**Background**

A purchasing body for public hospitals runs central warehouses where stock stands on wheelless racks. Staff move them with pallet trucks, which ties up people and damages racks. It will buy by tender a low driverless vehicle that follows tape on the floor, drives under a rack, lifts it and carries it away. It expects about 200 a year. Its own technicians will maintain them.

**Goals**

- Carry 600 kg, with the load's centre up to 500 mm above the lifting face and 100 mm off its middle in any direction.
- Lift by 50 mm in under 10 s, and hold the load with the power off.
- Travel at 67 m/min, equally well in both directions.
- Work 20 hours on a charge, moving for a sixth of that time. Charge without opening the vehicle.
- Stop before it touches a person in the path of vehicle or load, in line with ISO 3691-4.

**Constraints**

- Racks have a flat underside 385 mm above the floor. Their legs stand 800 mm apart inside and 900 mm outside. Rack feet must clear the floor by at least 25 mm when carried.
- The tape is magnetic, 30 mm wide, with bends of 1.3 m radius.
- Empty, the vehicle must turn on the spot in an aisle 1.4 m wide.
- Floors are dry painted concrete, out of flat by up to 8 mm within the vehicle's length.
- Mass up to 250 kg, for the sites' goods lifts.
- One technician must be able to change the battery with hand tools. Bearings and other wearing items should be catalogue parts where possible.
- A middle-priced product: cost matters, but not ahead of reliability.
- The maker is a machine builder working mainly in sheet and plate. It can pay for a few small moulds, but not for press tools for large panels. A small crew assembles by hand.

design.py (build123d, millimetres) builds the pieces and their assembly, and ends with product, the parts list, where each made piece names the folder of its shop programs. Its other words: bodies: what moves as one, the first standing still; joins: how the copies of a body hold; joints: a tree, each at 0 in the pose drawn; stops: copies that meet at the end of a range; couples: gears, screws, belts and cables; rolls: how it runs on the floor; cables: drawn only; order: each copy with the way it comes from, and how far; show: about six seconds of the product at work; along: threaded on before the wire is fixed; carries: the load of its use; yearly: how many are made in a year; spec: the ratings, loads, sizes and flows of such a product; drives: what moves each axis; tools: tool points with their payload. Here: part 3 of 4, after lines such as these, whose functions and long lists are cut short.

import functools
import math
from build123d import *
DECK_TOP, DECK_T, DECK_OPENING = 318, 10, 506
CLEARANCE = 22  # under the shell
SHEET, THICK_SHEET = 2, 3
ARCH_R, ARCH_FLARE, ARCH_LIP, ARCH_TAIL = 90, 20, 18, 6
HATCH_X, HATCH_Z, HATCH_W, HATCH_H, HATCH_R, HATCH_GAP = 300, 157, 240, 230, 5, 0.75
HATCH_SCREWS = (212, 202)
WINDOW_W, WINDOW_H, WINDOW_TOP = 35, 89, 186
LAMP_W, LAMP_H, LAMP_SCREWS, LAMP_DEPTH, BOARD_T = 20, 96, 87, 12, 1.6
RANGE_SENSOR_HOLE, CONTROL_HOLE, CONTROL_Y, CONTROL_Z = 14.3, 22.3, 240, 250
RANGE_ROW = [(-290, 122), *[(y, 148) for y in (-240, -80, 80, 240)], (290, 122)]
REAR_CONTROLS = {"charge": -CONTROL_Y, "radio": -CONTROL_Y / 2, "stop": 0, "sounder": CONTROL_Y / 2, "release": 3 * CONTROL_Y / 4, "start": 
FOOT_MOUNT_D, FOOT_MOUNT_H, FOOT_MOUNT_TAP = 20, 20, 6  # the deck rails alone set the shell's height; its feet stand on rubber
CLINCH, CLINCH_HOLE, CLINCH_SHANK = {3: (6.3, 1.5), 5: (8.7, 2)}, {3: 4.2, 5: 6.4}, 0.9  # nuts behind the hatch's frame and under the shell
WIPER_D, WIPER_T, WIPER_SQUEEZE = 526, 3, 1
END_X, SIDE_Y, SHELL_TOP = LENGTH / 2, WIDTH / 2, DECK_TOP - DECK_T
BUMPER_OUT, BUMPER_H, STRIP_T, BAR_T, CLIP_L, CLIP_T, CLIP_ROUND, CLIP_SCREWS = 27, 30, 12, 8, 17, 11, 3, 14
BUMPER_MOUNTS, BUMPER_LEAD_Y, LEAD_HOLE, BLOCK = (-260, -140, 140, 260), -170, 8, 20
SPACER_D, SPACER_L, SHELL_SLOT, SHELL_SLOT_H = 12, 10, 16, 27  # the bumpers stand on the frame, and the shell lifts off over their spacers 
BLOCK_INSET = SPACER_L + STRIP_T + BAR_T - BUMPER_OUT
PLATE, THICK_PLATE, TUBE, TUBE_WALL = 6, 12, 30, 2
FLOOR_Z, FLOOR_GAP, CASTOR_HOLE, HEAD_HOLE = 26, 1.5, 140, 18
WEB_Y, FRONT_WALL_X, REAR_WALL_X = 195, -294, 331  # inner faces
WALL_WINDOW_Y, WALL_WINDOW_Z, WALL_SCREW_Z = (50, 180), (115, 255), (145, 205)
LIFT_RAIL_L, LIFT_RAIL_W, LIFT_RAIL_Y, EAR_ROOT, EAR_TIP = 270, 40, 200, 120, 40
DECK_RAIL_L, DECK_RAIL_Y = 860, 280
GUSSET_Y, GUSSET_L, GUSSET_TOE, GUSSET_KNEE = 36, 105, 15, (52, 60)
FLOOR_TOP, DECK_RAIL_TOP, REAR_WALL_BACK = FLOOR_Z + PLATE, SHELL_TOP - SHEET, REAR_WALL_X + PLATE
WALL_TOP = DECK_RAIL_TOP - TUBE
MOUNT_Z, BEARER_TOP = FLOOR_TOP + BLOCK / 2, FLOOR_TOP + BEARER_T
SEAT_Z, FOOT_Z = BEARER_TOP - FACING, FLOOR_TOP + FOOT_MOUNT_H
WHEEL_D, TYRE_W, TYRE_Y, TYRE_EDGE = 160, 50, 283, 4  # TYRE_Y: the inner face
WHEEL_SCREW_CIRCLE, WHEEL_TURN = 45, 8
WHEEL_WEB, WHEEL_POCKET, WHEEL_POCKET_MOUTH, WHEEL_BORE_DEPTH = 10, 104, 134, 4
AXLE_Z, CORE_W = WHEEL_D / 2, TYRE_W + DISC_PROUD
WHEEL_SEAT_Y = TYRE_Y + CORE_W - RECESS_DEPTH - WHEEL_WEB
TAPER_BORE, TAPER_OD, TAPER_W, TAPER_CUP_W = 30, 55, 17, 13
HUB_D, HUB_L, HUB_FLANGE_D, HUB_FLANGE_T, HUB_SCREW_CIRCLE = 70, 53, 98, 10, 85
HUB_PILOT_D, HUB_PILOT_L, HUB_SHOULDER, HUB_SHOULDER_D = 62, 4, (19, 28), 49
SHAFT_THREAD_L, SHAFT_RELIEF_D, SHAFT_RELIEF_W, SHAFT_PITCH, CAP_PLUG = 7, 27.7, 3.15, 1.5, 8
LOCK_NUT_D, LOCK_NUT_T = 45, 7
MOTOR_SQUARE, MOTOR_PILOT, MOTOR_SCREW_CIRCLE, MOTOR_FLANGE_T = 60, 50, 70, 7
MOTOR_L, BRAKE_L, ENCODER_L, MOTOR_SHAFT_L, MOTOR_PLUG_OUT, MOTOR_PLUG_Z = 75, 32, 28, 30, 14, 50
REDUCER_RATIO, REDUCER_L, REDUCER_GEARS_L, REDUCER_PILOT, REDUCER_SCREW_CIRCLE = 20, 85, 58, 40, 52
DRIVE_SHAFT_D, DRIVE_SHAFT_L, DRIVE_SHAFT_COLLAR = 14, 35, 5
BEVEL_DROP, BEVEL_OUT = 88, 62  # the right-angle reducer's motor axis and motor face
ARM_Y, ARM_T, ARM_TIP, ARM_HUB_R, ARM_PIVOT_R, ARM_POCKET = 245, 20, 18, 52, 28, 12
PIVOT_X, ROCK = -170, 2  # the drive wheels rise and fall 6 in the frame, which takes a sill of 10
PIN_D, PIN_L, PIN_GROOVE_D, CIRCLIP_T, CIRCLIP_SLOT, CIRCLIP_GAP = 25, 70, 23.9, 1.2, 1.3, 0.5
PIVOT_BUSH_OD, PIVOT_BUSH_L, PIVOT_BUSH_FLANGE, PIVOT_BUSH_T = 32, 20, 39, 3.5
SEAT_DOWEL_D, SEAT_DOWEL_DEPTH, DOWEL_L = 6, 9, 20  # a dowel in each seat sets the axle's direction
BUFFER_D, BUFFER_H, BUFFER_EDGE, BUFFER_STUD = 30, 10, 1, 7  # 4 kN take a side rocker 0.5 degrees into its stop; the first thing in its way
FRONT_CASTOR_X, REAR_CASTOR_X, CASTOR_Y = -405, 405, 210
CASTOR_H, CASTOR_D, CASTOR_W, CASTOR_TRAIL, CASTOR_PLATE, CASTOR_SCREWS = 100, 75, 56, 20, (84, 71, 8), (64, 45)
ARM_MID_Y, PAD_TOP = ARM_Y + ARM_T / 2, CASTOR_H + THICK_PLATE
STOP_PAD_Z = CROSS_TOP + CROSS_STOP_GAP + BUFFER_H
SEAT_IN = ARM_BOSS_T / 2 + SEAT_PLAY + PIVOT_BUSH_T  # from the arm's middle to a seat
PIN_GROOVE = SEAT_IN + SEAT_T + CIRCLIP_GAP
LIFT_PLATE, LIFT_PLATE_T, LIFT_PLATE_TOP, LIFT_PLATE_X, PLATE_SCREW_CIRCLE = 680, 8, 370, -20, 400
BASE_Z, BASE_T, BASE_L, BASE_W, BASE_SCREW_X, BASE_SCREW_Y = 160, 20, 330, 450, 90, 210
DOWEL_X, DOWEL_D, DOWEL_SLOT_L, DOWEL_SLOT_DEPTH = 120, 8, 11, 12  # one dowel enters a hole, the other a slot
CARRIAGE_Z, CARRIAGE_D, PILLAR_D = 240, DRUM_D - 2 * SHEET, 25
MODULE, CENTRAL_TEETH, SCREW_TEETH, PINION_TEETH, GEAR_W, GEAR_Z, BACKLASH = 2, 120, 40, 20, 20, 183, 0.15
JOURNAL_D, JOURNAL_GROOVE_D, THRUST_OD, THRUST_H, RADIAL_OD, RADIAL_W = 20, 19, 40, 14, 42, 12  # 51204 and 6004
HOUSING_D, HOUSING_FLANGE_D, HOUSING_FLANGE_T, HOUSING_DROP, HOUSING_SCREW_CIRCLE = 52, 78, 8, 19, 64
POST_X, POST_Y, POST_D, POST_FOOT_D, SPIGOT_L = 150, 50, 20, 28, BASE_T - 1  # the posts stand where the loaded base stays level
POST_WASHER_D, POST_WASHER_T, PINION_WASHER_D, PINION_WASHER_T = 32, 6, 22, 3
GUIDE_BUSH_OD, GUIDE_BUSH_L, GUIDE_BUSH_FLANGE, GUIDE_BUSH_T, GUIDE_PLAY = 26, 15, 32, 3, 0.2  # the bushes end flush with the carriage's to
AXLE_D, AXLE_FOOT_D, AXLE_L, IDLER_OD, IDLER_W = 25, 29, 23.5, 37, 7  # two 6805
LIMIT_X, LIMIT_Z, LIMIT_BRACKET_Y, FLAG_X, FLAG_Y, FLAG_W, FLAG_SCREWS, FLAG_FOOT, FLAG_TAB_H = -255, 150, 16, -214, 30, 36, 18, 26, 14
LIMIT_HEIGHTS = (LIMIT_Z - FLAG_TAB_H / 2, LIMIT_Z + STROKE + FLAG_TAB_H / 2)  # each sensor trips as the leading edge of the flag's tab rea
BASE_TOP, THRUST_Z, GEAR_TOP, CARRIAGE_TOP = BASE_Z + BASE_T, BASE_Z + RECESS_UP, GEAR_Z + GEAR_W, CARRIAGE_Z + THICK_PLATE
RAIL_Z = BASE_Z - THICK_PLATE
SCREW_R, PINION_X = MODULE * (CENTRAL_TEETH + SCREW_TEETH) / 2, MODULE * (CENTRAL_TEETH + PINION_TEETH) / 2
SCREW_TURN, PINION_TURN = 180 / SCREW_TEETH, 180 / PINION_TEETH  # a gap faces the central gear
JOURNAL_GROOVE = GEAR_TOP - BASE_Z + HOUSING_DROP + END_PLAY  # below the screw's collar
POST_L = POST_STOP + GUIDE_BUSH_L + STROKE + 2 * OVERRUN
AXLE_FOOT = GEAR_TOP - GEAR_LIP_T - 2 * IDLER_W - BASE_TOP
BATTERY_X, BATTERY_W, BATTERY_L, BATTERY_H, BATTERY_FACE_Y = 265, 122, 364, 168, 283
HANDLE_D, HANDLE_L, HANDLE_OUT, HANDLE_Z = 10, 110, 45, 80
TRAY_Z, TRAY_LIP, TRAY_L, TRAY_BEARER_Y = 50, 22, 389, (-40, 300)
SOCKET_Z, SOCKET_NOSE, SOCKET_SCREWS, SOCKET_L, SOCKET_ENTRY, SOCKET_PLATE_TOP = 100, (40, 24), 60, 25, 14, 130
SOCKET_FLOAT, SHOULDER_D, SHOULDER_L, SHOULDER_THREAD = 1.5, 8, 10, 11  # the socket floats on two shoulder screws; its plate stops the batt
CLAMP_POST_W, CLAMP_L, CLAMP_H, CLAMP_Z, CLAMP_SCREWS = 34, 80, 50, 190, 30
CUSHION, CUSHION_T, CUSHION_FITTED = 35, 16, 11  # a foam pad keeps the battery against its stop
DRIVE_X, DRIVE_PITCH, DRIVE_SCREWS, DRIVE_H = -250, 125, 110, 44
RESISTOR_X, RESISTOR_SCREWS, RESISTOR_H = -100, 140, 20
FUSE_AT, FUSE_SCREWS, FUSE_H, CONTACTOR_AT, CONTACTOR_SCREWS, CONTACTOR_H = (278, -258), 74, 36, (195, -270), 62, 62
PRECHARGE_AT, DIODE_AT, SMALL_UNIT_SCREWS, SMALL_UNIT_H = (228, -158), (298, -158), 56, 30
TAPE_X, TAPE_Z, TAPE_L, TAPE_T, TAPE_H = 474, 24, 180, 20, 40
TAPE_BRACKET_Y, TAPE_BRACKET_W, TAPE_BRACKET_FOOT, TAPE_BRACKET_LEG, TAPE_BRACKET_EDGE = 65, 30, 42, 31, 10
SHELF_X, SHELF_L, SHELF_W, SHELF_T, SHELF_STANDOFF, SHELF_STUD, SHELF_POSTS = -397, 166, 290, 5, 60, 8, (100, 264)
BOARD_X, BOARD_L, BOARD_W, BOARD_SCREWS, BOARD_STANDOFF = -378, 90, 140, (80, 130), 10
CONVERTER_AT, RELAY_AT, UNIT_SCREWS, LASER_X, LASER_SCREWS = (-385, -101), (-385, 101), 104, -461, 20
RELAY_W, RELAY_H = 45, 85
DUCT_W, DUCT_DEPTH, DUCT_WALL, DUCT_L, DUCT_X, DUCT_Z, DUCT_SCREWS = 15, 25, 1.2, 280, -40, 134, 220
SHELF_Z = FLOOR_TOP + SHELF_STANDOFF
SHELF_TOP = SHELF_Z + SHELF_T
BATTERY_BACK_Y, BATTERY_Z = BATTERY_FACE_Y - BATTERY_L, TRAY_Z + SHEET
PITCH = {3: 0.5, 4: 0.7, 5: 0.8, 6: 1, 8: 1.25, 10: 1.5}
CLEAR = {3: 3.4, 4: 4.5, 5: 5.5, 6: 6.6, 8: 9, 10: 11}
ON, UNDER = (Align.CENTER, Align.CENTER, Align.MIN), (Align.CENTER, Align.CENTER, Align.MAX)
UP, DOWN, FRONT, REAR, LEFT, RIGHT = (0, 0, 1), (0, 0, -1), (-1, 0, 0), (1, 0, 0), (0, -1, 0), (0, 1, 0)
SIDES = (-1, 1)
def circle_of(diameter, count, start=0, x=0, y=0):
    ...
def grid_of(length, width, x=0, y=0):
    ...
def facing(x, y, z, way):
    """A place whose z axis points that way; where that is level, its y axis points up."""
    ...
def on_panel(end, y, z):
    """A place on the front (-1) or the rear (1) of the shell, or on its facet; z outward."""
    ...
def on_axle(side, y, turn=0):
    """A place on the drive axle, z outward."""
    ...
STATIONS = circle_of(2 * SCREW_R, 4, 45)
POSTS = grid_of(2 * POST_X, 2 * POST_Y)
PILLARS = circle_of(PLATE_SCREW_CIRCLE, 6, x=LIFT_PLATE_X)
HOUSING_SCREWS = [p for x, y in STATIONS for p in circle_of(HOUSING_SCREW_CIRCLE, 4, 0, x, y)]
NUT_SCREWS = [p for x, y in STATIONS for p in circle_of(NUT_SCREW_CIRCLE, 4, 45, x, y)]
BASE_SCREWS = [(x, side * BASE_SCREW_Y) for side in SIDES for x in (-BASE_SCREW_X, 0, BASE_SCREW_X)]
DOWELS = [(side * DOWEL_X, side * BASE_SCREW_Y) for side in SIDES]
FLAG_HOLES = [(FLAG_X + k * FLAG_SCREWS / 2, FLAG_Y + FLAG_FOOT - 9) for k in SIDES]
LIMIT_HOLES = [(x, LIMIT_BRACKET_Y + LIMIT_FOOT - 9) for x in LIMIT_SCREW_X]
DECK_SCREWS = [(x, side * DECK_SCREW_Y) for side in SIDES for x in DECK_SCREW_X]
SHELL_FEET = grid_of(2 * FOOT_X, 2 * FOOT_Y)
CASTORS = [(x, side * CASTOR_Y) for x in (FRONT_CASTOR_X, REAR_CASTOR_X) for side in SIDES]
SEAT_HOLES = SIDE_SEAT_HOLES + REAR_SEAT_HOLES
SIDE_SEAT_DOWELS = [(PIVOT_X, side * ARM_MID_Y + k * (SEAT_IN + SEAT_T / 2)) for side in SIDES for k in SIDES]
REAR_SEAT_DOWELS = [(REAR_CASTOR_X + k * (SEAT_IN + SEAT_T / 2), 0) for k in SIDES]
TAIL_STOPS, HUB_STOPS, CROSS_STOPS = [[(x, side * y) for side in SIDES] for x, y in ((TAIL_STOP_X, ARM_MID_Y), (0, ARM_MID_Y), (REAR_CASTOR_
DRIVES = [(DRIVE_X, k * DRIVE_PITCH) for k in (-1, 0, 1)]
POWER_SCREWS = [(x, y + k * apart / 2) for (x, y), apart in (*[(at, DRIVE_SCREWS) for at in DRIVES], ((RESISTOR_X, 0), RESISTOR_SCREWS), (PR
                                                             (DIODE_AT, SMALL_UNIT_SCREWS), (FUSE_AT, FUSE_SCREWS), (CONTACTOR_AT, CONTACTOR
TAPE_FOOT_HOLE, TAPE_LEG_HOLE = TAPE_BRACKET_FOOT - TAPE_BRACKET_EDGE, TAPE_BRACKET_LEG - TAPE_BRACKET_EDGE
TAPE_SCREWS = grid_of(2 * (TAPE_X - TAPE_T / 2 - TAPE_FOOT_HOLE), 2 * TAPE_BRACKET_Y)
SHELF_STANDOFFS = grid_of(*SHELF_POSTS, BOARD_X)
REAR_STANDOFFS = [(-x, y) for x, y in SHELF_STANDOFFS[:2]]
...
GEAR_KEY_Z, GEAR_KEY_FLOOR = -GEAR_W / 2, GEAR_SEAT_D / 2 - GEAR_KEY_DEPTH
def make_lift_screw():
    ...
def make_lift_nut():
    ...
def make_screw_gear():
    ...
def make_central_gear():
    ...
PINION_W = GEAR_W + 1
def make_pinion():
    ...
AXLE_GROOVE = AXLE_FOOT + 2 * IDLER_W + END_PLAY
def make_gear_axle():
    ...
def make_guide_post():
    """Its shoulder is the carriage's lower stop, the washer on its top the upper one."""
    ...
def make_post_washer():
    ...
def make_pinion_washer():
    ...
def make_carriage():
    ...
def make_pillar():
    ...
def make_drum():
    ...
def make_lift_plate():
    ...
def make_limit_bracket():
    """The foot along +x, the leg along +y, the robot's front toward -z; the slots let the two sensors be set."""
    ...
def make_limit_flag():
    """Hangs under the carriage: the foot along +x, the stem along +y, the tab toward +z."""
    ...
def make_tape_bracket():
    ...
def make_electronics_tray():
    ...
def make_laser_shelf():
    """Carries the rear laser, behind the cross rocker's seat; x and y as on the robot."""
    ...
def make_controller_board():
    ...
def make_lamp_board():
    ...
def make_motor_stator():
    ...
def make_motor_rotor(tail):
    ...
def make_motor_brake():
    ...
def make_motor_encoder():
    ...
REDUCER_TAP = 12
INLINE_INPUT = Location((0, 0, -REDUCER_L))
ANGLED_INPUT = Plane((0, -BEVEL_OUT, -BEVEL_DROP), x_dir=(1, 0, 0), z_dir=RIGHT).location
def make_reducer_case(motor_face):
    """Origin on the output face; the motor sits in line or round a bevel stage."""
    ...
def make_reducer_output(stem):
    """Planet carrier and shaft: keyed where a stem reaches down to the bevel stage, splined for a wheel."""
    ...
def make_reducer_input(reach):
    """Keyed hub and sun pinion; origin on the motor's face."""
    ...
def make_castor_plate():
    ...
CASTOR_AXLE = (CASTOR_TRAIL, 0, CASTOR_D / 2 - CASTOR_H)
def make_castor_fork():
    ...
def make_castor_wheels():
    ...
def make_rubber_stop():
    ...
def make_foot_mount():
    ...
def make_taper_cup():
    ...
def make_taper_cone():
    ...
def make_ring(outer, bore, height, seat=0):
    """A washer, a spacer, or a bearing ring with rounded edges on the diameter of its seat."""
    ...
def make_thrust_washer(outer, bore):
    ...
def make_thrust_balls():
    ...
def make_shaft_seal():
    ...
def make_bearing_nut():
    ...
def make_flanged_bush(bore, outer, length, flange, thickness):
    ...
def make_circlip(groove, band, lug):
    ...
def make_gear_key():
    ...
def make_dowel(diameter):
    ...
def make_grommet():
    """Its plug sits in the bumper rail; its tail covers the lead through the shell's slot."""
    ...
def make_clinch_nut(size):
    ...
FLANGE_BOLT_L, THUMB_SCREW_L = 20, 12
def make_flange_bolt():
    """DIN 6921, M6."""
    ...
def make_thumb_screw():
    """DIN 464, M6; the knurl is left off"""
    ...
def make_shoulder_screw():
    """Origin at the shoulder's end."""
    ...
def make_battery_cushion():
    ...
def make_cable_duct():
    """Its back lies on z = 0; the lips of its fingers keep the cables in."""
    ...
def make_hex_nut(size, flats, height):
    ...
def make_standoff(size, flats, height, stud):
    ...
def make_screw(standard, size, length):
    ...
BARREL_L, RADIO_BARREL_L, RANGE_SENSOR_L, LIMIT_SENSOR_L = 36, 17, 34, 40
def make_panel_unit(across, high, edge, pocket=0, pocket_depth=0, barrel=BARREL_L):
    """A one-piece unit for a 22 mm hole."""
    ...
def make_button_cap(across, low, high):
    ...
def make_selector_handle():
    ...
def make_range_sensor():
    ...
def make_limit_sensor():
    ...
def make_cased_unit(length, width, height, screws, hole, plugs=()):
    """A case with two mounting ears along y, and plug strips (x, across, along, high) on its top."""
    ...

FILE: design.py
def make_battery():
    """Origin at the foot of the inner end; it slides in toward -y."""
    with BuildPart() as pack:
        Box(BATTERY_W, BATTERY_L, BATTERY_H, align=(Align.CENTER, Align.MIN, Align.MIN))
        fillet(pack.edges().filter_by(Axis.Y), 4)
        with BuildSketch(facing(0, 0, SOCKET_Z - BATTERY_Z, LEFT)):
            RectangleRounded(SOCKET_NOSE[0] + 0.4, SOCKET_NOSE[1] + 0.4, 3)
        extrude(amount=-SOCKET_ENTRY - 2, mode=Mode.SUBTRACT)
        chamfer(pack.faces().sort_by(Axis.Y)[0].inner_wires().edges(), 2)
        with BuildLine(Plane.XY.offset(HANDLE_Z)) as bow:
            reach = BATTERY_L + HANDLE_OUT - HANDLE_D / 2
            FilletPolyline((-HANDLE_L / 2, BATTERY_L), (-HANDLE_L / 2, reach), (HANDLE_L / 2, reach), (HANDLE_L / 2, BATTERY_L), radius=1.5 * HANDLE_D)
        with BuildSketch(facing(-HANDLE_L / 2, BATTERY_L, HANDLE_Z, RIGHT)):
            Circle(HANDLE_D / 2)
        sweep(path=bow.line)
    return pack.part


def make_battery_socket():
    """Origin on the back of its plate; the nose points to -z."""
    with BuildPart() as socket:
        with BuildSketch():
            RectangleRounded(SOCKET_SCREWS + 20, 36, 4)
            round_holes([(k * SOCKET_SCREWS / 2, 0) for k in SIDES], SHOULDER_D + 2 * SOCKET_FLOAT)
        extrude(amount=SHOULDER_L - 0.2)
        with BuildSketch():
            RectangleRounded(*SOCKET_NOSE, 3)
        extrude(amount=SOCKET_L)
        with BuildSketch():
            RectangleRounded(*SOCKET_NOSE, 3)
        extrude(amount=-THICK_PLATE - SOCKET_ENTRY)
        chamfer(socket.edges().group_by(Axis.Z)[0], 2)
    return socket.part


def make_tape_sensor():
    """Origin in the middle of its sensing face; the brackets lie on its -x side."""
    with BuildPart() as bar:
        Box(TAPE_T, TAPE_L, TAPE_H, align=ON)
        chamfer(bar.edges().filter_by(Axis.Y), 1.5)
        with Locations(*[facing(-TAPE_T / 2, k * TAPE_BRACKET_Y, TAPE_SCREW_Z, FRONT) for k in SIDES]):
            Hole(5 / 2, 10)
    return bar.part


TAPE_SCREW_Z, LASER_L, LASER_H, LASER_LENS_R = FLOOR_TOP + TAPE_LEG_HOLE - TAPE_Z, 34, 88, 5


def make_laser_sensor():
    """A scanner without moving parts; sender and receiver each have a lens that spreads them over a level fan, which just fills the window."""
    with BuildPart() as sensor:
        Box(LASER_L, WINDOW_W - 3, LASER_H, align=ON)
        fillet(sensor.edges().filter_by(Axis.Z), 3)
        with Locations(*[(-LASER_L / 2, 0, z) for z in (30, 62)]):
            Cylinder(LASER_LENS_R, 16)
        with Locations(*[facing(k * LASER_SCREWS / 2, 0, 0, DOWN) for k in SIDES]):
            Hole(5 / 2, 10)
    return sensor.part


# Where the copies stand

SCREWS = {"Seat screw": ("ISO7380", 8, 25), "Castor screw": ("ISO4762", 8, 20), "Base screw": ("ISO4762", 8, 30), "Pillar screw": ("ISO4762", 8, 20),
          "Reducer screw": ("ISO4762", 5, 16), "Motor screw": ("ISO4762", 5, 16), "Wheel screw": ("ISO4762", 5, 16),
          "Hub screw": ("ISO4762", 6, 20), "Housing screw": ("ISO4762", 6, 20), "Post screw": ("ISO7380", 10, 20),
          "Pinion screw": ("ISO7380", 5, 12), "Flag screw": ("ISO7380", 5, 10), "Power screw": ("ISO7380", 5, 10),
          "Bracket screw": ("ISO7380", 5, 10), "Sensor screw": ("ISO7380", 5, 10), "Limit screw": ("ISO7380", 5, 10), "Bulkhead screw": ("ISO7380", 5, 10), "Duct screw": ("ISO7380", 5, 8),
          "Plate screw": ("ISO10642", 6, 20), "Deck screw": ("ISO10642", 5, 16), "Bumper screw": ("ISO10642", 6, 25),
          "Clip screw": ("ISO7380", 4, 14), "Foot screw": ("ISO4762", 6, 10), "Tray screw": ("ISO7380", 6, 12),
          "Module screw": ("ISO7380", 4, 8), "Board screw": ("ISO7045", 3, 6), "Lamp screw": ("TAPPING", 2.9, 9.5), "Hatch screw": ("ISO10642", 3, 8)}
FLIP, FOOT_WASHER_T = Rot(180, 0, 0), 1.6


def copies(piece, places):
    return [place * piece for place in places]


def screws(name, places):
    return copies(make_screw(*SCREWS[name]), places)


def level(points, z, way=UP):
    return [facing(x, y, z, way) for x, y in points]


def pattern(places, points, z=0, flip=False):
    """The points on each of the places."""
    return [place * Pos(x, y, z) * (FLIP if flip else Pos()) for place in places for x, y in points]


def along(places, z, flip=False):
    return pattern(places, [(0, 0)], z, flip)


ARMS = [on_axle(side, ARM_Y) for side in SIDES]
HUBS = along(ARMS, ARM_T)
WHEELS = [on_axle(side, WHEEL_SEAT_Y, WHEEL_TURN) for side in SIDES]
TAPERS = [hub * place for hub in HUBS for place in (Pos(0, 0, HUB_SHOULDER[1]), Pos(0, 0, HUB_SHOULDER[0]) * FLIP)]
LIFT_REDUCER = Pos(PINION_X, 0, THRUST_Z)
MOTORS = [*[arm * INLINE_INPUT for arm in ARMS], LIFT_REDUCER * ANGLED_INPUT]
PIVOTS = [*[facing(PIVOT_X, side * ARM_MID_Y, AXLE_Z, (0, side, 0)) for side in SIDES], facing(REAR_CASTOR_X, 0, AXLE_Z, REAR)]
SEATS = [pivot * Rot(0, turn, 0) * Pos(0, 0, -SEAT_IN) for pivot in PIVOTS for turn in (0, 180)]
PADS = [Location((x, y, CASTOR_H), (0, 0, turn)) for (x, y), turn in zip(CASTORS, (180, 0, 90, 90))]
LIFT_SCREWS = [Location((x, y, GEAR_TOP), (0, 0, SCREW_TURN)) for x, y in STATIONS]
POST_ENDS = [*level([*POSTS, (0, 0)], BASE_Z, DOWN), *level(POSTS, BASE_TOP + POST_L)]
BUMPERS = [Location((end * END_X, 0, CLEARANCE), (0, 0, 90 - 90 * end)) for end in SIDES]
CLIPS = [bumper * facing(CLIP_X, k * (SIDE_Y - STRIP_T), BUMPER_H / 2, (0, k, 0)) for bumper in BUMPERS for k in SIDES]
MOUNTS = [on_panel(end, y, MOUNT_Z) for end in SIDES for y in BUMPER_MOUNTS]
RANGE_SENSORS = [on_panel(end, y, z) for end in SIDES for y, z in RANGE_ROW]
START_BUTTONS = [on_panel(-1, CONTROL_Y, CONTROL_Z), on_panel(1, REAR_CONTROLS["start"], CONTROL_Z)]
SELECTORS = [on_panel(-1, -CONTROL_Y, CONTROL_Z), on_panel(1, REAR_CONTROLS["release"], CONTROL_Z)]  # main switch and brake release
AT_REAR = {name: on_panel(1, y, CONTROL_Z) for name, y in REAR_CONTROLS.items()}
HATCH = facing(HATCH_X, SIDE_Y - SHEET, HATCH_Z, RIGHT)
TAPE_SENSORS = [Location((end * TAPE_X, 0, TAPE_Z), (0, 0, 90 - 90 * end)) for end in SIDES]
TAPE_BRACKETS = [facing(end * (TAPE_X - TAPE_T / 2), k * TAPE_BRACKET_Y, FLOOR_TOP, (0, end, 0)) for end in SIDES for k in SIDES]
LIMIT_SENSORS = [facing(LIMIT_X, FLAG_Y - 2, z, RIGHT) for z in LIMIT_HEIGHTS]
LIMIT_NUT_T, LIMIT_REACH = 4, FLAG_Y - 2 - LIMIT_BRACKET_Y
SOCKET_Y, CLAMP_Y = BATTERY_BACK_Y - THICK_PLATE, BATTERY_FACE_Y + CUSHION_FITTED
DUCTS = [facing(DUCT_X, y, DUCT_Z, LEFT) for y in (-WEB_Y - PLATE, WEB_Y)]  # power outside the left web, signals inside the right one
BOARD_Z = SHELF_TOP + BOARD_STANDOFF
JUNCTION_Z, JUNCTION_H, JUNCTION_SCREWS = sum(WALL_SCREW_Z) / 2, 26, WALL_SCREW_Z[1] - WALL_SCREW_Z[0]

if __name__ == "__main__":
    assembly = Compound(children=[
        Pos(0, 0, FLOOR_Z) * make_floor_plate(),  # Floor plate-1
        facing(0, -WEB_Y, 0, LEFT) * make_side_web(),  # Side web-1
        facing(0, WEB_Y + PLATE, 0, LEFT) * make_battery_web(),  # Battery web-1
        *copies(make_stop_pad(), level(CROSS_STOPS, STOP_PAD_Z)),  # Stop pad
        *copies(make_bulkhead(), [facing(x, 0, 0, REAR) for x in (FRONT_WALL_X - PLATE, REAR_WALL_X)]),  # Bulkhead
        Pos(0, 0, FLOOR_TOP) * make_pivot_bearer(),  # Pivot bearer-1
        Pos(0, 0, FLOOR_TOP) * make_rear_bearer(),  # Rear bearer-1
        *copies(make_gusset(), [facing(REAR_WALL_BACK, y, FLOOR_TOP, LEFT) for y in (-GUSSET_Y, GUSSET_Y + PLATE)]),  # Gusset
        *copies(make_lift_rail(), [Location((0, side * LIFT_RAIL_Y, RAIL_Z), (0, 0, 90 - 90 * side)) for side in SIDES]),  # Lift rail
        *copies(make_cross_tube(), [Location((x, 0, WALL_TOP + TUBE / 2), (0, 0, 90)) for x in (FRONT_WALL_X - PLATE / 2, REAR_WALL_X + PLATE / 2)]),  # Cross tube
        *copies(make_deck_rail(), [Pos(0, side * DECK_RAIL_Y, DECK_RAIL_TOP - TUBE / 2) for side in SIDES]),  # Deck rail
        *copies(make_mount_block(), along(MOUNTS, -BLOCK_INSET - BLOCK / 2)),  # Mount block
        *copies(make_tray_bearer(), [facing(BATTERY_X, y, (FLOOR_TOP + TRAY_Z) / 2, LEFT) for y in TRAY_BEARER_Y]),  # Tray bearer
        Pos(BATTERY_X, BATTERY_BACK_Y, TRAY_Z) * make_battery_tray(),  # Battery tray-1
        facing(0, BATTERY_BACK_Y, 0, LEFT) * make_socket_plate(),  # Socket plate-1
        facing(REAR_WALL_X, CLAMP_Y, 0, LEFT) * make_clamp_post(),  # Clamp post-1
        *copies(make_rubber_stop(), [*level(TAIL_STOPS, FLOOR_TOP), *level(HUB_STOPS, RAIL_Z, DOWN), *level(CROSS_STOPS, STOP_PAD_Z, DOWN)]),  # Rubber stop
        *copies(make_dowel(SEAT_DOWEL_D), level(SIDE_SEAT_DOWELS + REAR_SEAT_DOWELS, FLOOR_TOP)),  # Seat dowel

        ARMS[0] * make_left_rocker(),  # Left rocker-1
        ARMS[1] * make_right_rocker(),  # Right rocker-1
        PIVOTS[2] * Pos(0, 0, -ARM_T / 2) * make_cross_rocker(),  # Cross rocker-1
        *copies(make_castor_pad(), PADS),  # Castor pad
        *copies(make_pivot_pin(), PIVOTS),  # Pivot pin
        *copies(make_pivot_seat(), SEATS),  # Pivot seat
        *copies(make_flanged_bush(PIN_D, PIVOT_BUSH_OD, PIVOT_BUSH_L, PIVOT_BUSH_FLANGE, PIVOT_BUSH_T), SEATS),  # Pivot bush
        *copies(make_circlip(PIN_GROOVE_D, 3, 4.4), [*along(SEATS, SEAT_IN - PIN_GROOVE - 0.05, True), Pos(0, 0, BASE_TOP + AXLE_GROOVE + 0.05)]),  # Circlip 25
        *screws("Seat screw", level(SEAT_HOLES, FLOOR_TOP, DOWN)),  # Seat screw, thread lock
        *copies(make_castor_plate(), PADS),  # Castor plate
        *copies(make_castor_fork(), level(CASTORS, CASTOR_H)),  # Castor fork
        *copies(make_castor_wheels(), [place * facing(*CASTOR_AXLE, LEFT) for place in level(CASTORS, CASTOR_H)]),  # Castor wheels
        *screws("Castor screw", pattern(PADS, grid_of(*CASTOR_SCREWS), THICK_PLATE)),  # Castor screw, thread lock

        *copies(make_reducer_case(INLINE_INPUT), ARMS),  # Drive reducer case
        *copies(make_reducer_output(0), [on_axle(side, ARM_Y, WHEEL_TURN) for side in SIDES]),  # Drive reducer output
        *copies(make_reducer_input(42.5), MOTORS[:2]),  # Drive reducer input
        *copies(make_motor_stator(), MOTORS[:2]),  # Drive motor stator
        *copies(make_motor_rotor(BRAKE_L), MOTORS[:2]),  # Drive motor rotor
        *copies(make_motor_brake(), along(MOTORS[:2], -MOTOR_L)),  # Drive motor brake
        *copies(make_motor_encoder(), along(MOTORS[:2], -MOTOR_L - BRAKE_L)),  # Drive motor encoder
        *screws("Reducer screw", [*pattern(ARMS, circle_of(REDUCER_SCREW_CIRCLE, 4, 45), ARM_T - ARM_POCKET), *level(LIFT_REDUCER_SCREWS, BASE_TOP - REDUCER_SCREW_SINK)]),  # Reducer screw, thread lock
        *screws("Motor screw", pattern(MOTORS, circle_of(MOTOR_SCREW_CIRCLE, 4, 45), -MOTOR_FLANGE_T, True)),  # Motor screw, thread lock
        *copies(make_hub_housing(), HUBS),  # Hub housing
        *screws("Hub screw", pattern(HUBS, circle_of(HUB_SCREW_CIRCLE, 6), HUB_FLANGE_T)),  # Hub screw, thread lock
        *copies(make_taper_cup(), TAPERS),  # Hub bearing cup
        *copies(make_taper_cone(), TAPERS),  # Hub bearing cone
        *copies(make_shaft_seal(), along(HUBS, HUB_L - 0.5, True)),  # Hub seal
        *copies(make_hub_shaft(), WHEELS),  # Hub shaft
        *copies(make_bearing_nut(), along(HUBS, HUB_SHOULDER[0] - TAPER_W, True)),  # Bearing nut
        *copies(make_hub_cap(), along(WHEELS, WHEEL_WEB)),  # Hub cap
        *copies(make_wheel_core(), WHEELS),  # Wheel core
        *copies(make_tyre(), WHEELS),  # Tyre
        *screws("Wheel screw", pattern(WHEELS, circle_of(WHEEL_SCREW_CIRCLE, 6), WHEEL_WEB - WHEEL_BORE_DEPTH)),  # Wheel screw, thread lock

        Pos(0, 0, BASE_Z) * make_lift_base(),  # Lift base-1
        *screws("Base screw", level(BASE_SCREWS, BASE_TOP)),  # Base screw, thread lock
        *copies(make_dowel(DOWEL_D), level(DOWELS, BASE_Z - DOWEL_L / 2)),  # Dowel
        *copies(make_screw_housing(), level(STATIONS, BASE_Z)),  # Screw housing
        *screws("Housing screw", level(HOUSING_SCREWS, BASE_Z - HOUSING_FLANGE_T, DOWN)),  # Housing screw, thread lock
        *copies(make_thrust_washer(THRUST_OD, JOURNAL_D + 2), level(STATIONS, THRUST_Z)),  # Thrust bearing seat
        *copies(make_thrust_balls(), level(STATIONS, THRUST_Z + THRUST_H / 2)),  # Thrust bearing balls
        *copies(make_thrust_washer(THRUST_OD - 0.2, JOURNAL_D), level(STATIONS, THRUST_Z + THRUST_H, DOWN)),  # Thrust bearing washer
        *copies(make_ring(RADIAL_OD, 27.6, RADIAL_W, RADIAL_OD), level(STATIONS, BASE_Z - HOUSING_DROP)),  # Screw bearing outer
        *copies(make_ring(27, JOURNAL_D, RADIAL_W, JOURNAL_D), level(STATIONS, BASE_Z - HOUSING_DROP)),  # Screw bearing inner
        *copies(make_circlip(JOURNAL_GROOVE_D, 2.6, 4), along(LIFT_SCREWS, -JOURNAL_GROOVE - 0.05, True)),  # Circlip 20
        *copies(make_lift_screw(), LIFT_SCREWS),  # Lift screw
        *copies(make_gear_key(), [place * facing(GEAR_KEY_FLOOR, 0, GEAR_KEY_Z, REAR) * Rot(0, 0, 90) for place in LIFT_SCREWS]),  # Gear key
        *copies(make_screw_gear(), along(LIFT_SCREWS, -GEAR_W)),  # Screw gear
        Pos(0, 0, BASE_TOP) * make_gear_axle(),  # Gear axle-1
        *copies(make_ring(IDLER_OD, 29.8, IDLER_W, IDLER_OD), [Pos(0, 0, BASE_TOP + AXLE_FOOT + k * IDLER_W) for k in (0, 1)]),  # Gear bearing outer
        *copies(make_ring(29.2, AXLE_D, IDLER_W, AXLE_D), [Pos(0, 0, BASE_TOP + AXLE_FOOT + k * IDLER_W) for k in (0, 1)]),  # Gear bearing inner
        Pos(0, 0, GEAR_Z) * make_central_gear(),  # Central gear-1
        LIFT_REDUCER * make_reducer_case(ANGLED_INPUT),  # Lift reducer case-1
        LIFT_REDUCER * Rot(0, 0, PINION_TURN) * make_reducer_output(BEVEL_DROP + 6),  # Lift reducer output-1
        MOTORS[2] * make_reducer_input(BEVEL_OUT - 7),  # Lift reducer input-1
        MOTORS[2] * make_motor_stator(),  # Lift motor stator-1
        MOTORS[2] * make_motor_rotor(0),  # Lift motor rotor-1
        MOTORS[2] * Pos(0, 0, -MOTOR_L) * make_motor_encoder(),  # Lift motor encoder-1
        Location((PINION_X, 0, GEAR_Z), (0, 0, PINION_TURN)) * make_pinion(),  # Pinion-1
        Pos(PINION_X, 0, GEAR_Z + PINION_W) * make_pinion_washer(),  # Pinion washer-1
        *screws("Pinion screw", [Pos(PINION_X, 0, GEAR_Z + PINION_W + PINION_WASHER_T)]),  # Pinion screw, thread lock
        *copies(make_guide_post(), level(POSTS, BASE_TOP)),  # Guide post
        *copies(make_post_washer(), POST_ENDS),  # Post washer
        *screws("Post screw", along(POST_ENDS, POST_WASHER_T)),  # Post screw, thread lock
        Pos(0, 0, CARRIAGE_Z) * make_carriage(),  # Carriage-1
        *copies(make_flanged_bush(POST_D, GUIDE_BUSH_OD, GUIDE_BUSH_L, GUIDE_BUSH_FLANGE, GUIDE_BUSH_T), level(POSTS, CARRIAGE_Z, DOWN)),  # Guide bush
        *copies(make_lift_nut(), level(STATIONS, CARRIAGE_Z)),  # Lift nut
        *copies(make_flange_bolt(), level(NUT_SCREWS, CARRIAGE_TOP)),  # Nut screw, thread lock
        *copies(make_pillar(), level(PILLARS, CARRIAGE_TOP)),  # Pillar
        *screws("Pillar screw", level(PILLARS, CARRIAGE_Z, DOWN)),  # Pillar screw, thread lock
        Pos(0, 0, CARRIAGE_Z) * make_drum(),  # Drum-1
        Pos(LIFT_PLATE_X, 0, LIFT_PLATE_TOP - LIFT_PLATE_T) * make_lift_plate(),  # Lift plate-1
        *screws("Plate screw", level(PILLARS, LIFT_PLATE_TOP)),  # Plate screw, thread lock
        Plane((FLAG_X, FLAG_Y, CARRIAGE_Z), x_dir=RIGHT, z_dir=FRONT).location * make_limit_flag(),  # Limit flag-1
        *screws("Flag screw", level(FLAG_HOLES, CARRIAGE_Z - SHEET, DOWN)),  # Flag screw, thread lock
        facing(0, LIMIT_BRACKET_Y - SHEET, BASE_TOP, REAR) * make_limit_bracket(),  # Limit bracket-1
        *screws("Limit screw", level(LIMIT_HOLES, BASE_TOP + SHEET)),  # Limit screw, thread lock
        *copies(make_limit_sensor(), LIMIT_SENSORS),  # Limit sensor
        *copies(make_hex_nut(12, 17, LIMIT_NUT_T), [*along(LIMIT_SENSORS, -LIMIT_REACH - SHEET), *along(LIMIT_SENSORS, LIMIT_NUT_T - LIMIT_REACH)]),  # Limit sensor nut

        Pos(BATTERY_X, BATTERY_BACK_Y, BATTERY_Z) * make_battery(),  # Battery-1
        facing(BATTERY_X, SOCKET_Y, SOCKET_Z, LEFT) * make_battery_socket(),  # Battery socket-1
        *copies(make_shoulder_screw(), [facing(x, SOCKET_Y, z, LEFT) for x, z in SOCKET_HOLES]),  # Socket screw, thread lock
        facing(REAR_WALL_X, CLAMP_Y + THICK_SHEET, 0, LEFT) * make_battery_clamp(),  # Battery clamp-1
        facing(REAR_WALL_X + CLAMP_POST_W - CLAMP_L + CUSHION / 2 + 2, CLAMP_Y, CLAMP_Z, LEFT) * make_battery_cushion(),  # Battery cushion-1
        *copies(make_thumb_screw(), [facing(REAR_WALL_X + x, CLAMP_Y + THICK_SHEET, z, RIGHT) for x, z in CLAMP_HOLES]),  # Clamp screw
        *copies(make_cased_unit(72, 98, DRIVE_H - 10, DRIVE_SCREWS, CLEAR[5], [(-18, 30, 88, 10), (20, 20, 88, 10)]), level(DRIVES, FLOOR_TOP)),  # Servo drive
        Pos(RESISTOR_X, 0, FLOOR_TOP) * make_cased_unit(40, 124, RESISTOR_H, RESISTOR_SCREWS, CLEAR[5]),  # Brake resistor-1
        Pos(*FUSE_AT, FLOOR_TOP) * make_cased_unit(76, 60, FUSE_H - 6, FUSE_SCREWS, CLEAR[5], [(-16, 30, 52, 6), (20, 22, 52, 6)]),  # Fuse block-1
        Pos(*CONTACTOR_AT, FLOOR_TOP) * make_cased_unit(52, 48, CONTACTOR_H - 8, CONTACTOR_SCREWS, CLEAR[5], [(-13, 20, 30, 8), (13, 20, 30, 8)]),  # Contactor-1
        Pos(*PRECHARGE_AT, FLOOR_TOP) * make_cased_unit(44, 42, SMALL_UNIT_H, SMALL_UNIT_SCREWS, CLEAR[5]),  # Precharge unit-1
        Pos(*DIODE_AT, FLOOR_TOP) * make_cased_unit(30, 42, SMALL_UNIT_H, SMALL_UNIT_SCREWS, CLEAR[5]),  # Charge diode-1
        *screws("Power screw", level(POWER_SCREWS, FLOOR_TOP + 3)),  # Power screw, thread lock
        facing(REAR_WALL_BACK, 0, JUNCTION_Z, REAR) * make_cased_unit(48, 46, JUNCTION_H, JUNCTION_SCREWS, CLEAR[5]),  # Junction box-1
        *screws("Bulkhead screw", [facing(REAR_WALL_BACK + 3, 0, z, REAR) for z in WALL_SCREW_Z]),  # Bulkhead screw, thread lock
        *copies(make_cable_duct(), DUCTS),  # Cable duct
        *screws("Duct screw", pattern(DUCTS, [(k * DUCT_SCREWS / 2, 0) for k in SIDES], DUCT_WALL)),  # Duct screw, thread lock
        *copies(make_tape_sensor(), TAPE_SENSORS),  # Tape sensor
        *copies(make_tape_bracket(), TAPE_BRACKETS),  # Tape bracket
        *screws("Bracket screw", level(TAPE_SCREWS, FLOOR_TOP + THICK_SHEET)),  # Bracket screw, thread lock
        *screws("Sensor screw", [*[place * facing(THICK_SHEET, TAPE_LEG_HOLE, 0, REAR) for place in TAPE_BRACKETS], *level(LASER_HOLES + REAR_LASER_HOLES, SHELF_Z, DOWN)]),  # Sensor screw, thread lock
        *copies(make_standoff(6, 10, SHELF_STANDOFF, SHELF_STUD), level(SHELF_STANDOFFS + REAR_STANDOFFS, FLOOR_TOP)),  # Tray standoff
        Pos(SHELF_X, 0, SHELF_Z) * make_electronics_tray(),  # Electronics tray-1
        Pos(0, 0, SHELF_Z) * make_laser_shelf(),  # Laser shelf-1
        *screws("Tray screw", level(SHELF_STANDOFFS + REAR_STANDOFFS, SHELF_TOP)),  # Tray screw, thread lock
        *copies(make_standoff(3, 5.5, BOARD_STANDOFF, 6), level(BOARD_HOLES, SHELF_TOP)),  # Board standoff
        Pos(BOARD_X, 0, BOARD_Z) * make_controller_board(),  # Controller board-1

        *screws("Board screw", level(BOARD_HOLES, BOARD_Z + BOARD_T)),  # Board screw, thread lock
        Location((*CONVERTER_AT, SHELF_TOP), (0, 0, 90)) * make_cased_unit(46, 92, 45, UNIT_SCREWS, CLEAR[4]),  # Converter-1
        Location((*RELAY_AT, SHELF_TOP), (0, 0, 90)) * make_cased_unit(RELAY_W, 92, RELAY_H, UNIT_SCREWS, CLEAR[4]),  # Safety relay-1
        *screws("Module screw", level(UNIT_HOLES, SHELF_TOP + 3)),  # Module screw, thread lock
        *copies(make_laser_sensor(), [Location((-end * LASER_X, 0, SHELF_TOP), (0, 0, 90 + 90 * end)) for end in SIDES]),  # Laser sensor

        make_shell(),  # Shell-1
        *copies(make_arch_liner(), [facing(0, side * (SIDE_Y - SHEET - ARCH_LIP), 0, (0, side, 0)) for side in SIDES]),  # Arch liner
        *copies(make_shell_flange(), [Plane((0, side * (SIDE_Y - SHEET), SHELL_TOP), x_dir=(0, -side, 0), z_dir=(side, 0, 0)).location for side in SIDES]),  # Shell flange
        *copies(make_end_flange(), [Plane((end * (END_X - SHEET), 0, SHELL_TOP), x_dir=(-end, 0, 0), z_dir=(0, -end, 0)).location for end in SIDES]),  # End flange
        *copies(make_clinch_nut(5), level(DECK_SCREWS, DECK_RAIL_TOP, DOWN)),  # Clinch nut
        *copies(make_shell_foot(), [facing(x, math.copysign(SIDE_Y - SHEET, y), FOOT_Z, FRONT if y > 0 else REAR) for x, y in SHELL_FEET]),  # Shell foot
        *copies(make_foot_mount(), level(SHELL_FEET, FLOOR_TOP)),  # Foot mount
        *copies(make_ring(12, 6.4, FOOT_WASHER_T), level(SHELL_FEET, FOOT_Z + THICK_SHEET)),  # Foot washer
        *screws("Foot screw", level(SHELL_FEET, FOOT_Z + THICK_SHEET + FOOT_WASHER_T)),  # Foot screw, thread lock
        HATCH * Pos(0, 0, -THICK_SHEET) * make_hatch_frame(),  # Hatch frame-1
        *copies(make_clinch_nut(3), pattern([HATCH], grid_of(*HATCH_SCREWS), -THICK_SHEET, True)),  # Hatch lock nut
        HATCH * make_hatch(),  # Hatch-1
        *screws("Hatch screw", pattern([HATCH], grid_of(*HATCH_SCREWS), SHEET)),  # Hatch screw
        *copies(make_window(), along([on_panel(end, 0, WINDOW_TOP) for end in SIDES], -SHEET)),  # Window
        *copies(make_corner_lens(), LENS_PLACES),  # Corner lens
        *copies(make_lamp_board(), along(LENS_PLACES, -LAMP_DEPTH - BOARD_T)),  # Lamp board
        *screws("Lamp screw", pattern(LENS_PLACES, [(0, k * LAMP_SCREWS / 2) for k in SIDES], -LAMP_DEPTH - BOARD_T, True)),  # Lamp screw
        *copies(make_range_sensor(), RANGE_SENSORS),  # Range sensor
        *copies(make_hex_nut(14, 17, 4), along(RANGE_SENSORS, -SHEET)),  # Range sensor nut
        *copies(make_panel_unit(29, 5, 1, 22.2, 3), START_BUTTONS),  # Start button body
        *copies(make_button_cap(28, 5.5, 14), START_BUTTONS),  # Start button cap
        *copies(make_panel_unit(30, 9, 1.5, 25.2, 7), SELECTORS),  # Selector body
        *copies(make_selector_handle(), SELECTORS),  # Selector handle
        AT_REAR["stop"] * make_panel_unit(30, 8, 1, 22.2, 6),  # Emergency stop body-1
        AT_REAR["stop"] * make_button_cap(38, 14, 26),  # Emergency stop button-1
        AT_REAR["charge"] * make_panel_unit(30, 10, 1, 19, 8),  # Charge socket-1
        AT_REAR["sounder"] * make_panel_unit(29, 12, 2, 5, 4),  # Sounder-1
        AT_REAR["radio"] * make_panel_unit(46, 24, 8, barrel=RADIO_BARREL_L),  # Radio-1
        *copies(make_hex_nut(22, 26, 5), along([START_BUTTONS[0], SELECTORS[0], *AT_REAR.values()], -SHEET)),  # Panel nut
        *copies(make_grommet(), along([on_panel(end, end * BUMPER_LEAD_Y, MOUNT_Z) for end in SIDES], SPACER_L - BLOCK_INSET)),  # Grommet
        *copies(make_bumper_rail(), BUMPERS),  # Bumper rail
        *copies(make_bumper_strip(), BUMPERS),  # Bumper strip
        *copies(make_bumper_clip(), CLIPS),  # Bumper clip
        *screws("Clip screw", pattern(CLIPS, [(0, k * CLIP_SCREWS / 2) for k in SIDES], -BAR_T, True)),  # Clip screw, thread lock
        *copies(make_ring(SPACER_D, CLEAR[6], SPACER_L), along(MOUNTS, -BLOCK_INSET)),  # Bumper spacer
        *screws("Bumper screw", along(MOUNTS, BUMPER_OUT - STRIP_T)),  # Bumper screw, thread lock
        Pos(0, 0, SHELL_TOP) * make_deck(),  # Deck-1
        Pos(0, 0, SHELL_TOP - WIPER_T) * make_wiper(),  # Wiper-1
        *screws("Deck screw", level(DECK_SCREWS, DECK_TOP)),  # Deck screw, thread lock
    ])


def in_full(name):
    """The thread lock is a dry nylon patch (DIN 267-28). The hatch's screws, which come out often, run in lock nuts instead."""
    return f"{name}, thread lock" if name in (*SCREWS, "Nut screw") and name not in ("Lamp screw", "Hatch screw") else name


def some(name, *numbers):
    return [f"{in_full(name)}-{k}" for k in numbers]


def run_of(name, count, lot=0):
    """The copies of one lot, where the piece comes in lots of that count."""
    return some(name, *range(lot * count + 1, (lot + 1) * count + 1))


def made(material, finish, *names):
    return {name: {"folder": name.lower().replace(" ", "_"), "material": material, "finish": finish} for name in names}


def bought(what, material, finish, grams, threads=()):
    return {"bought": what, "material": material, "finish": finish, "grams": grams, **({"threads": list(threads)} if threads else {})}


def thread(male, size, pitch, start, end):
    return {"male": male, "d": size, "pitch": pitch, "from": list(start), "to": list(end)}


def tapped(size, places, depth):
    return [thread(False, size, PITCH[size], place.position, (place * Pos(0, 0, -depth)).position) for place in places]


def axial(male, size, pitch, start, end):
    return [thread(male, size, pitch, (0, 0, start), (0, 0, end))]


def reducer_threads(motor_face):
    return tapped(5, [*level(circle_of(REDUCER_SCREW_CIRCLE, 4, 45), 0), *pattern([motor_face], circle_of(MOTOR_SCREW_CIRCLE, 4, 45), 0, True)], REDUCER_TAP)


DRIVE_MOTOR = "servo motor 60 flange, 48 V 400 W, 1.27 N m, 3000 rpm, with 17-bit encoder and 24 V brake of 1.5 N m"
LIFT_MOTOR = "servo motor 60 flange, 48 V 400 W, 1.27 N m, 3000 rpm, with 17-bit encoder"
DRIVE_REDUCER, LIFT_REDUCER_NAME = "planetary reducer size 60, 20:1, 44 N m, splined shaft ISO 14 6 x 11 x 14", "right-angle planetary reducer size 60, 20:1, 44 N m"
CASTOR = "twin-wheel swivel castor 75, polyurethane, tapped plate 84 x 71, 250 kg"
TAPER, THRUST = "taper roller bearing 32006, 30 x 55 x 17", "thrust ball bearing 51204, 20 x 40 x 14"
START, SELECT = "one-piece push button 22 mm, momentary, 2 NO, lit green 24 V", "one-piece selector switch 22 mm, 2 positions, maintained, 1 NO + 1 NC, 60 V DC 6 A"
STOP = "one-piece emergency stop button 22 mm, 38 mm head, twist release, 2 NC"
BARREL, SHAFT_END = axial(True, 22, 1, -1, -16), axial(False, 5, 0.8, DRIVE_SHAFT_L, DRIVE_SHAFT_L - REDUCER_TAP)
GREY, BLACK, FRAME_PAINT, DRUM_PAINT, S235, DC01 = "#5a606a paint", "#1c1c1e paint", "#2b2d31 paint", "#33373e paint", "mild steel S235", "steel DC01"

pieces = {
    **made(S235, FRAME_PAINT, "Floor plate", "Side web", "Battery web", "Stop pad", "Bulkhead", "Pivot bearer", "Rear bearer", "Gusset", "Lift rail", "Socket plate", "Cross tube", "Deck rail", "Mount block", "Tray bearer", "Clamp post",
           "Left rocker", "Right rocker", "Cross rocker", "Castor pad"),
    **made(DC01, FRAME_PAINT, "Battery tray"),
    **made(DC01, GREY, "Shell", "Arch liner", "Shell flange", "End flange", "Shell foot", "Hatch frame", "Hatch"),
    **made(DC01, DRUM_PAINT, "Drum"), **made(S235, DRUM_PAINT, "Carriage"),
    **made(DC01, "zinc steel", "Battery clamp", "Limit bracket", "Limit flag"),
    **made(S235, "zinc steel", "Lift base", "Pivot seat", "Pillar", "Post washer", "Pinion washer"),
    **made("aluminium 6061-T6", BLACK, "Lift plate", "Deck"),
    **made("aluminium 5052-H32", "aluminium", "Electronics tray", "Laser shelf", "Tape bracket"),
    **made("aluminium 6063-T6", "anodised aluminium", "Bumper rail"),
    **made("aluminium 6061-T6", "anodised aluminium", "Bumper clip"),
    **made("steel C45", "blackened steel", "Hub housing", "Screw housing", "Gear axle"),
    **made("steel C45", "#77787b paint", "Wheel core", "Hub cap"),
    **made("alloy steel 42CrMo4", "steel", "Hub shaft", "Lift screw"),
    **made("case-hardening steel 16MnCr5", "steel", "Pivot pin", "Screw gear", "Pinion"),
    **made("steel C45", "steel", "Central gear", "Guide post"),
    **made("phosphor bronze", "bronze", "Lift nut"),
    **made("TPU", "#26264f rubber", "Tyre"),  # polyurethane, 92 Shore A
    **made("felt", "black felt", "Wiper"),
    **made("PC", "#404040 plastic", "Window"),
    **made("PC", "white plastic", "Corner lens"),
    **made("FR4", "green", "Controller board"),
    **made("FR4", "white", "Lamp board"),
    **{in_full(name): {"bought": f"{standard} {'M' * (standard != 'TAPPING')}{size}x{length}", "finish": "blackened steel"} for name, (standard, size, length) in SCREWS.items()},
    "Drive motor stator": bought(DRIVE_MOTOR, "aluminium", "black paint", 850), "Drive motor rotor": bought(DRIVE_MOTOR, "steel", "steel", 380),
    "Drive motor brake": bought(DRIVE_MOTOR, "steel", "blackened steel", 420), "Drive motor encoder": bought(DRIVE_MOTOR, "aluminium", "black plastic", 110),
    "Lift motor stator": bought(LIFT_MOTOR, "aluminium", "black paint", 850), "Lift motor rotor": bought(LIFT_MOTOR, "steel", "steel", 360), "Lift motor encoder": bought(LIFT_MOTOR, "aluminium", "black plastic", 110),
    "Drive reducer case": bought(DRIVE_REDUCER, "steel", "aluminium", 750, reducer_threads(INLINE_INPUT)),
    "Drive reducer output": bought(DRIVE_REDUCER, "steel", "steel", 330, SHAFT_END), "Drive reducer input": bought(DRIVE_REDUCER, "steel", "steel", 80),
    "Lift reducer case": bought(LIFT_REDUCER_NAME, "steel", "aluminium", 1400, reducer_threads(ANGLED_INPUT)),
    "Lift reducer output": bought(LIFT_REDUCER_NAME, "steel", "steel", 390, SHAFT_END), "Lift reducer input": bought(LIFT_REDUCER_NAME, "steel", "steel", 95),
    "Castor plate": bought(CASTOR, "steel", "zinc steel", 480, tapped(8, level(grid_of(*CASTOR_SCREWS), 0), CASTOR_PLATE[2])),
    "Castor fork": bought(CASTOR, "steel", "zinc steel", 340), "Castor wheels": bought(CASTOR, "polyurethane on aluminium", "#303034 plastic", 400),
    "Rubber stop": bought("polyurethane stop 30 x 10, 92 Shore A, 3 kN/mm, with an M8 stud, cut to 7", "polyurethane rubber", "black rubber", 21, axial(True, 8, 1.25, 0, -BUFFER_STUD)),
    "Foot mount": bought("rubber buffer mount 20 x 20 M6, tapped hole and stud, cut to 7", "rubber NR", "black rubber", 18,
                         axial(True, 6, 1, 0, -BUFFER_STUD) + axial(False, 6, 1, FOOT_MOUNT_H, FOOT_MOUNT_H - FOOT_MOUNT_TAP)),
    "Hub bearing cup": bought(TAPER, "bearing steel 100Cr6", "ground steel", 56), "Hub bearing cone": bought(TAPER, "bearing steel 100Cr6", "ground steel", 114),
    "Hub seal": bought("rotary shaft seal 40 x 55 x 7, type A, nbr", "rubber NBR", "black rubber", 16),
    "Bearing nut": bought("bearing nut KM6, M30 x 1.5, set with thread lock", "steel", "steel", 43, axial(False, TAPER_BORE, SHAFT_PITCH, 0, LOCK_NUT_T)),
    "Thrust bearing seat": bought(THRUST, "bearing steel 100Cr6", "ground steel", 30.7), "Thrust bearing washer": bought(THRUST, "bearing steel 100Cr6", "ground steel", 31.5),
    "Thrust bearing balls": bought(THRUST, "bearing steel 100Cr6 balls in a pressed steel cage", "bright steel", 20.8),
    "Screw bearing outer": {"bought": "BEARING 6004"}, "Screw bearing inner": {"bought": "BEARING 6004"},
    "Gear bearing outer": {"bought": "BEARING 6805"}, "Gear bearing inner": {"bought": "BEARING 6805"},
    "Pivot bush": bought("flanged sintered bush 25 x 32 x 20, flange 39 x 3.5", "sintered bronze", "bronze", 50),
    "Guide bush": bought("flanged sintered bush 20 x 26 x 15, flange 32 x 3", "sintered bronze", "bronze", 27),
    "Circlip 25": {**bought("shaft circlip DIN 471 25 x 1.2, groove 23.9 x 1.3", "spring steel", "blackened steel", 1.8), "flexible": True},
    "Circlip 20": {**bought("shaft circlip DIN 471 20 x 1.2, groove 19 x 1.3", "spring steel", "blackened steel", 1.3), "flexible": True},
    "Gear key": bought("parallel key DIN6885 A 6 x 6 x 14, steel C45", "steel C45", "steel", 3.6),
    "Dowel": {"bought": "ISO2338 8x20"}, "Seat dowel": {"bought": "ISO2338 6x20"}, "Clinch nut": {"bought": "CLINCH M5"}, "Foot washer": {"bought": "ISO7089 M6"},
    "Socket screw, thread lock": bought("shoulder screw 8 x 10, M6, ISO 7379, 12.9", "alloy steel 12.9", "blackened steel", 11.1, axial(True, 6, 1, -2.6, -SHOULDER_THREAD)),
    "Nut screw, thread lock": bought("hex flange bolt M6 x 20, class 8.8, zinc plated, DIN 6921", "steel, class 8.8", "zinc steel", 8.9, axial(True, 6, 1, -2, -FLANGE_BOLT_L)),
    "Clamp screw": bought("knurled thumb screw M6 x 12, with collar, head 24 x 15", "stainless steel 303", "stainless steel", 28.2, axial(True, 6, 1, 0, -THUMB_SCREW_L)),
    "Hatch lock nut": bought("self-clinching all-metal lock nut M3, hardened, for a 4.2 hole", "hardened steel", "zinc steel", 0.35, axial(False, 3, 0.5, CLINCH[3][1], -CLINCH_SHANK)),
    "Battery cushion": bought("self-adhesive foam pad 35 x 35 x 16, closed-cell EPDM", "foam", "black foam", 3),
    "Grommet": bought("push-in sleeve grommet for an 8 mm hole and a 4 mm lead", "rubber EPDM", "black rubber", 1),
    "Cable duct": bought(f"slotted wiring duct {DUCT_W} x {DUCT_DEPTH}, self-retaining, cut to {DUCT_L}", "PVC", "grey plastic", 30),
    "Bumper spacer": bought("aluminium round spacer M6 x 10, plain, outside 12", "aluminium", "black anodised aluminium", 2.1),
    "Tray standoff": bought("male-female hexagon standoff M6 x 60 + 8, 10 across flats, brass", "brass", "brass", 44, axial(True, 6, 1, 0, -SHELF_STUD) + axial(False, 6, 1, SHELF_STANDOFF, SHELF_STANDOFF - 12)),
    "Board standoff": bought("male-female hexagon standoff M3 x 10 + 6, 5.5 across flats, brass", "brass", "brass", 2.2, axial(True, 3, 0.5, 0, -6) + axial(False, 3, 0.5, BOARD_STANDOFF, BOARD_STANDOFF - 6)),
    "Battery": bought("LiFePO4 battery pack 51.2 V 24 Ah with BMS protection, thermistor, CAN and a bow handle, charged at 56 V", "steel", "#24508c paint", 12000),
    "Battery socket": bought("float-mount blind-mate battery connector, 2 poles of 60 A and 4 signal pins", "PBT-GF30", "black plastic", 110),
    "Servo drive": bought("servo drive 24-60 V, 11 A, 33 A peak, CAN, with brake and encoder outputs", "aluminium", "black anodised aluminium", 340),
    "Brake resistor": bought("brake resistor 5 ohm 100 W, aluminium case", "aluminium", "aluminium", 220),
    "Fuse block": bought("fuse block 80 V with return bar: fuses of 50 A (drives), 10 A (charger) and 5 A (controls)", "PBT-GF30", "black plastic", 170),
    "Contactor": bought("DC contactor, 2 poles, 80 V 100 A, coil 24 V with economiser and diode, mirror contact", "PBT-GF30", "black plastic", 330),
    "Precharge unit": bought("precharge unit 80 V: two-pole relay, coil 24 V with diode, and resistor 33 ohm 25 W", "PBT-GF30", "black plastic", 90),
    "Charge diode": bought("blocking diode module 100 V 20 A with insulated base", "PBT-GF30", "black plastic", 60),
    "Converter": bought("DC/DC converter 36-72 V to 24 V 120 W", "aluminium", "aluminium", 320),
    "Safety relay": bought("programmable two-channel safety relay 24 V with speed and direction monitor for two encoders, field select outputs, inputs for stop button, two contact strips, "
                           "four OSSD pairs and interlocks, automatic or manual restart by input, timed outputs, with screw lugs", "PA6", "yellow plastic", 320),
    "Junction box": bought("sensor junction box, 12 ports, two trunk plugs", "PA6", "grey plastic", 90),
    "Tape sensor": bought("magnetic tape guide sensor, 16 points, 24 V, CAN", "aluminium", "black anodised aluminium", 260, tapped(5, [facing(-TAPE_T / 2, k * TAPE_BRACKET_Y, TAPE_SCREW_Z, FRONT) for k in SIDES], 10)),
    "Laser sensor": bought("solid-state safety laser scanner, 110 degree fan, protective fields to 2 m in 4 switchable sets, warning field 4 m, 24 V, two OSSD outputs, RS485", "ABS", "black plastic", 130,
                           tapped(5, level([(k * LASER_SCREWS / 2, 0) for k in SIDES], 0, DOWN), 10)),
    "Range sensor": bought("optical safety range sensor M14 x 1, 24 V, two OSSD outputs in cascade, RS485", "ABS", "#2a2a2c plastic", 12, axial(True, 14, 1, -1, -16)),
    "Range sensor nut": bought("thin lock nut M14 x 1", "brass", "nickel", 4, axial(False, 14, 1, 0, -4)),
    "Limit sensor": bought("inductive proximity sensor M12 x 1, 4 mm, 24 V PNP", "brass", "nickel", 22, axial(True, 12, 1, -1, -34)),
    "Limit sensor nut": bought("thin lock nut M12 x 1", "brass", "nickel", 4, axial(False, 12, 1, 0, -LIMIT_NUT_T)),
    "Start button body": bought(START, "PA6", "black plastic", 20, BARREL), "Start button cap": bought(START, "PC", "#10c48c plastic", 4),
    "Selector body": bought(SELECT, "zinc", "chrome", 32, BARREL), "Selector handle": bought(SELECT, "PA6", "black plastic", 7),
    "Emergency stop body": bought(STOP, "PA6", "yellow plastic", 24, BARREL), "Emergency stop button": bought(STOP, "PA6", "red plastic", 12),
    "Charge socket": bought("charge socket 22 mm with shutter, 2 poles of 60 V 10 A and a contact that the plug opens", "PA6", "black plastic", 24, BARREL),
    "Sounder": bought("panel sounder 22 mm, 24 V, 85 dB", "ABS", "black plastic", 20, BARREL),
    "Radio": bought("panel radio with antenna, 433 MHz and Bluetooth, 24 V, RS485", "ABS", "black plastic", 45, BARREL),
    "Panel nut": bought("thin lock nut M22 x 1", "brass", "nickel", 8, axial(False, 22, 1, 0, -5)),
    "Bumper strip": bought("safety contact strip 30 x 12, hollow rubber, self-adhesive, 8k2 end resistor", "rubber EPDM", "#ee7a10 rubber", 190),
}

# Bodies, joints and joins
HANDS, ARM_NAMES = ("left", "right"), ("Left rocker-1", "Right rocker-1", "Cross rocker-1")
bodies, joints, joins, couples, stops = {"frame": []}, [], [], [], []


def hinge(name, on, at, axis, **more):
    joints.append({"name": name, "type": "hinge", "on": on, "moves": name, "at": list(at), "axis": list(axis), **more})


def join(kind, first, others):
    joins.extend([first, other, kind] for other in others)


ROCKERS = ("left rocker", "right rocker", "cross rocker")
for k, rocker in enumerate(ROCKERS):
    pads = (k + 1,) if k < 2 else (3, 4)
    bodies[rocker] = [ARM_NAMES[k], f"Pivot pin-{k + 1}", *run_of("Circlip 25", 2, k), *some("Castor pad", *pads), *some("Castor plate", *pads), *[s for p in pads for s in run_of("Castor screw", 4, p - 1)]]
    rests = (k + 3, k + 1) if k < 2 else (5, 6)
    hinge(rocker, "frame", PIVOTS[k].position, RIGHT if k < 2 else REAR, range=[-ROCK, ROCK], holds_by="load")  # the floor sets it
    stops += [{"joint": rocker, "at": way * ROCK, "between": [ARM_NAMES[k], f"Rubber stop-{stop}"]} for way, stop in zip(SIDES, rests)]
    join("weld", ARM_NAMES[k], some("Castor pad", *pads))  # MIG fillets
    join("press", ARM_NAMES[k], [f"Pivot pin-{k + 1}"])  # pressed home on a gauge sleeve, which centres it
for k, hand in enumerate(HANDS):
    n, axle = k + 1, (0, SIDES[k] * (TYRE_Y + TYRE_W / 2), AXLE_Z)
    bodies[f"{hand} rocker"] += [*[f"{name}-{n}" for name in ("Drive reducer case", "Drive motor stator", "Drive motor brake", "Drive motor encoder", "Hub housing", "Hub seal")],
                                 *run_of("Reducer screw", 4, k), *run_of("Motor screw", 4, k), *run_of("Hub screw", 6, k), *run_of("Hub bearing cup", 2, k)]
    bodies[f"{hand} wheel"] = [*[f"{name}-{n}" for name in ("Wheel core", "Tyre", "Hub shaft", "Hub cap", "Bearing nut", "Drive reducer output")], *run_of("Wheel screw", 6, k), *run_of("Hub bearing cone", 2, k)]
    bodies[f"{hand} rotor"] = [f"Drive motor rotor-{n}", f"Drive reducer input-{n}"]
    hinge(f"{hand} wheel", f"{hand} rocker", axle, LEFT)
    hinge(f"{hand} rotor", f"{hand} rocker", MOTORS[k].position, LEFT)
    couples.append({"follows": f"{hand} rotor", "drive": f"{hand} wheel", "ratio": REDUCER_RATIO, "between": [f"Drive reducer input-{n}", f"Drive reducer output-{n}"], "unit": True})
    join("press", f"Hub housing-{n}", [*run_of("Hub bearing cup", 2, k), f"Hub seal-{n}"])
    join("press", f"Hub shaft-{n}", run_of("Hub bearing cone", 2, k))
    join("glue", f"Hub shaft-{n}", [f"Hub cap-{n}"])  # retaining compound, which also keeps the grease in
    join("overmould", f"Tyre-{n}", [f"Wheel core-{n}"])
for n, (x, y) in enumerate(CASTORS, 1):
    bodies[f"castor {n}"], bodies[f"castor wheel {n}"] = [f"Castor fork-{n}"], [f"Castor wheels-{n}"]
    hinge(f"castor {n}", ROCKERS[min(n - 1, 2)], (x, y, CASTOR_H - 14), UP)
    hinge(f"castor wheel {n}", f"castor {n}", (x + CASTOR_TRAIL, y, CASTOR_D / 2), LEFT)
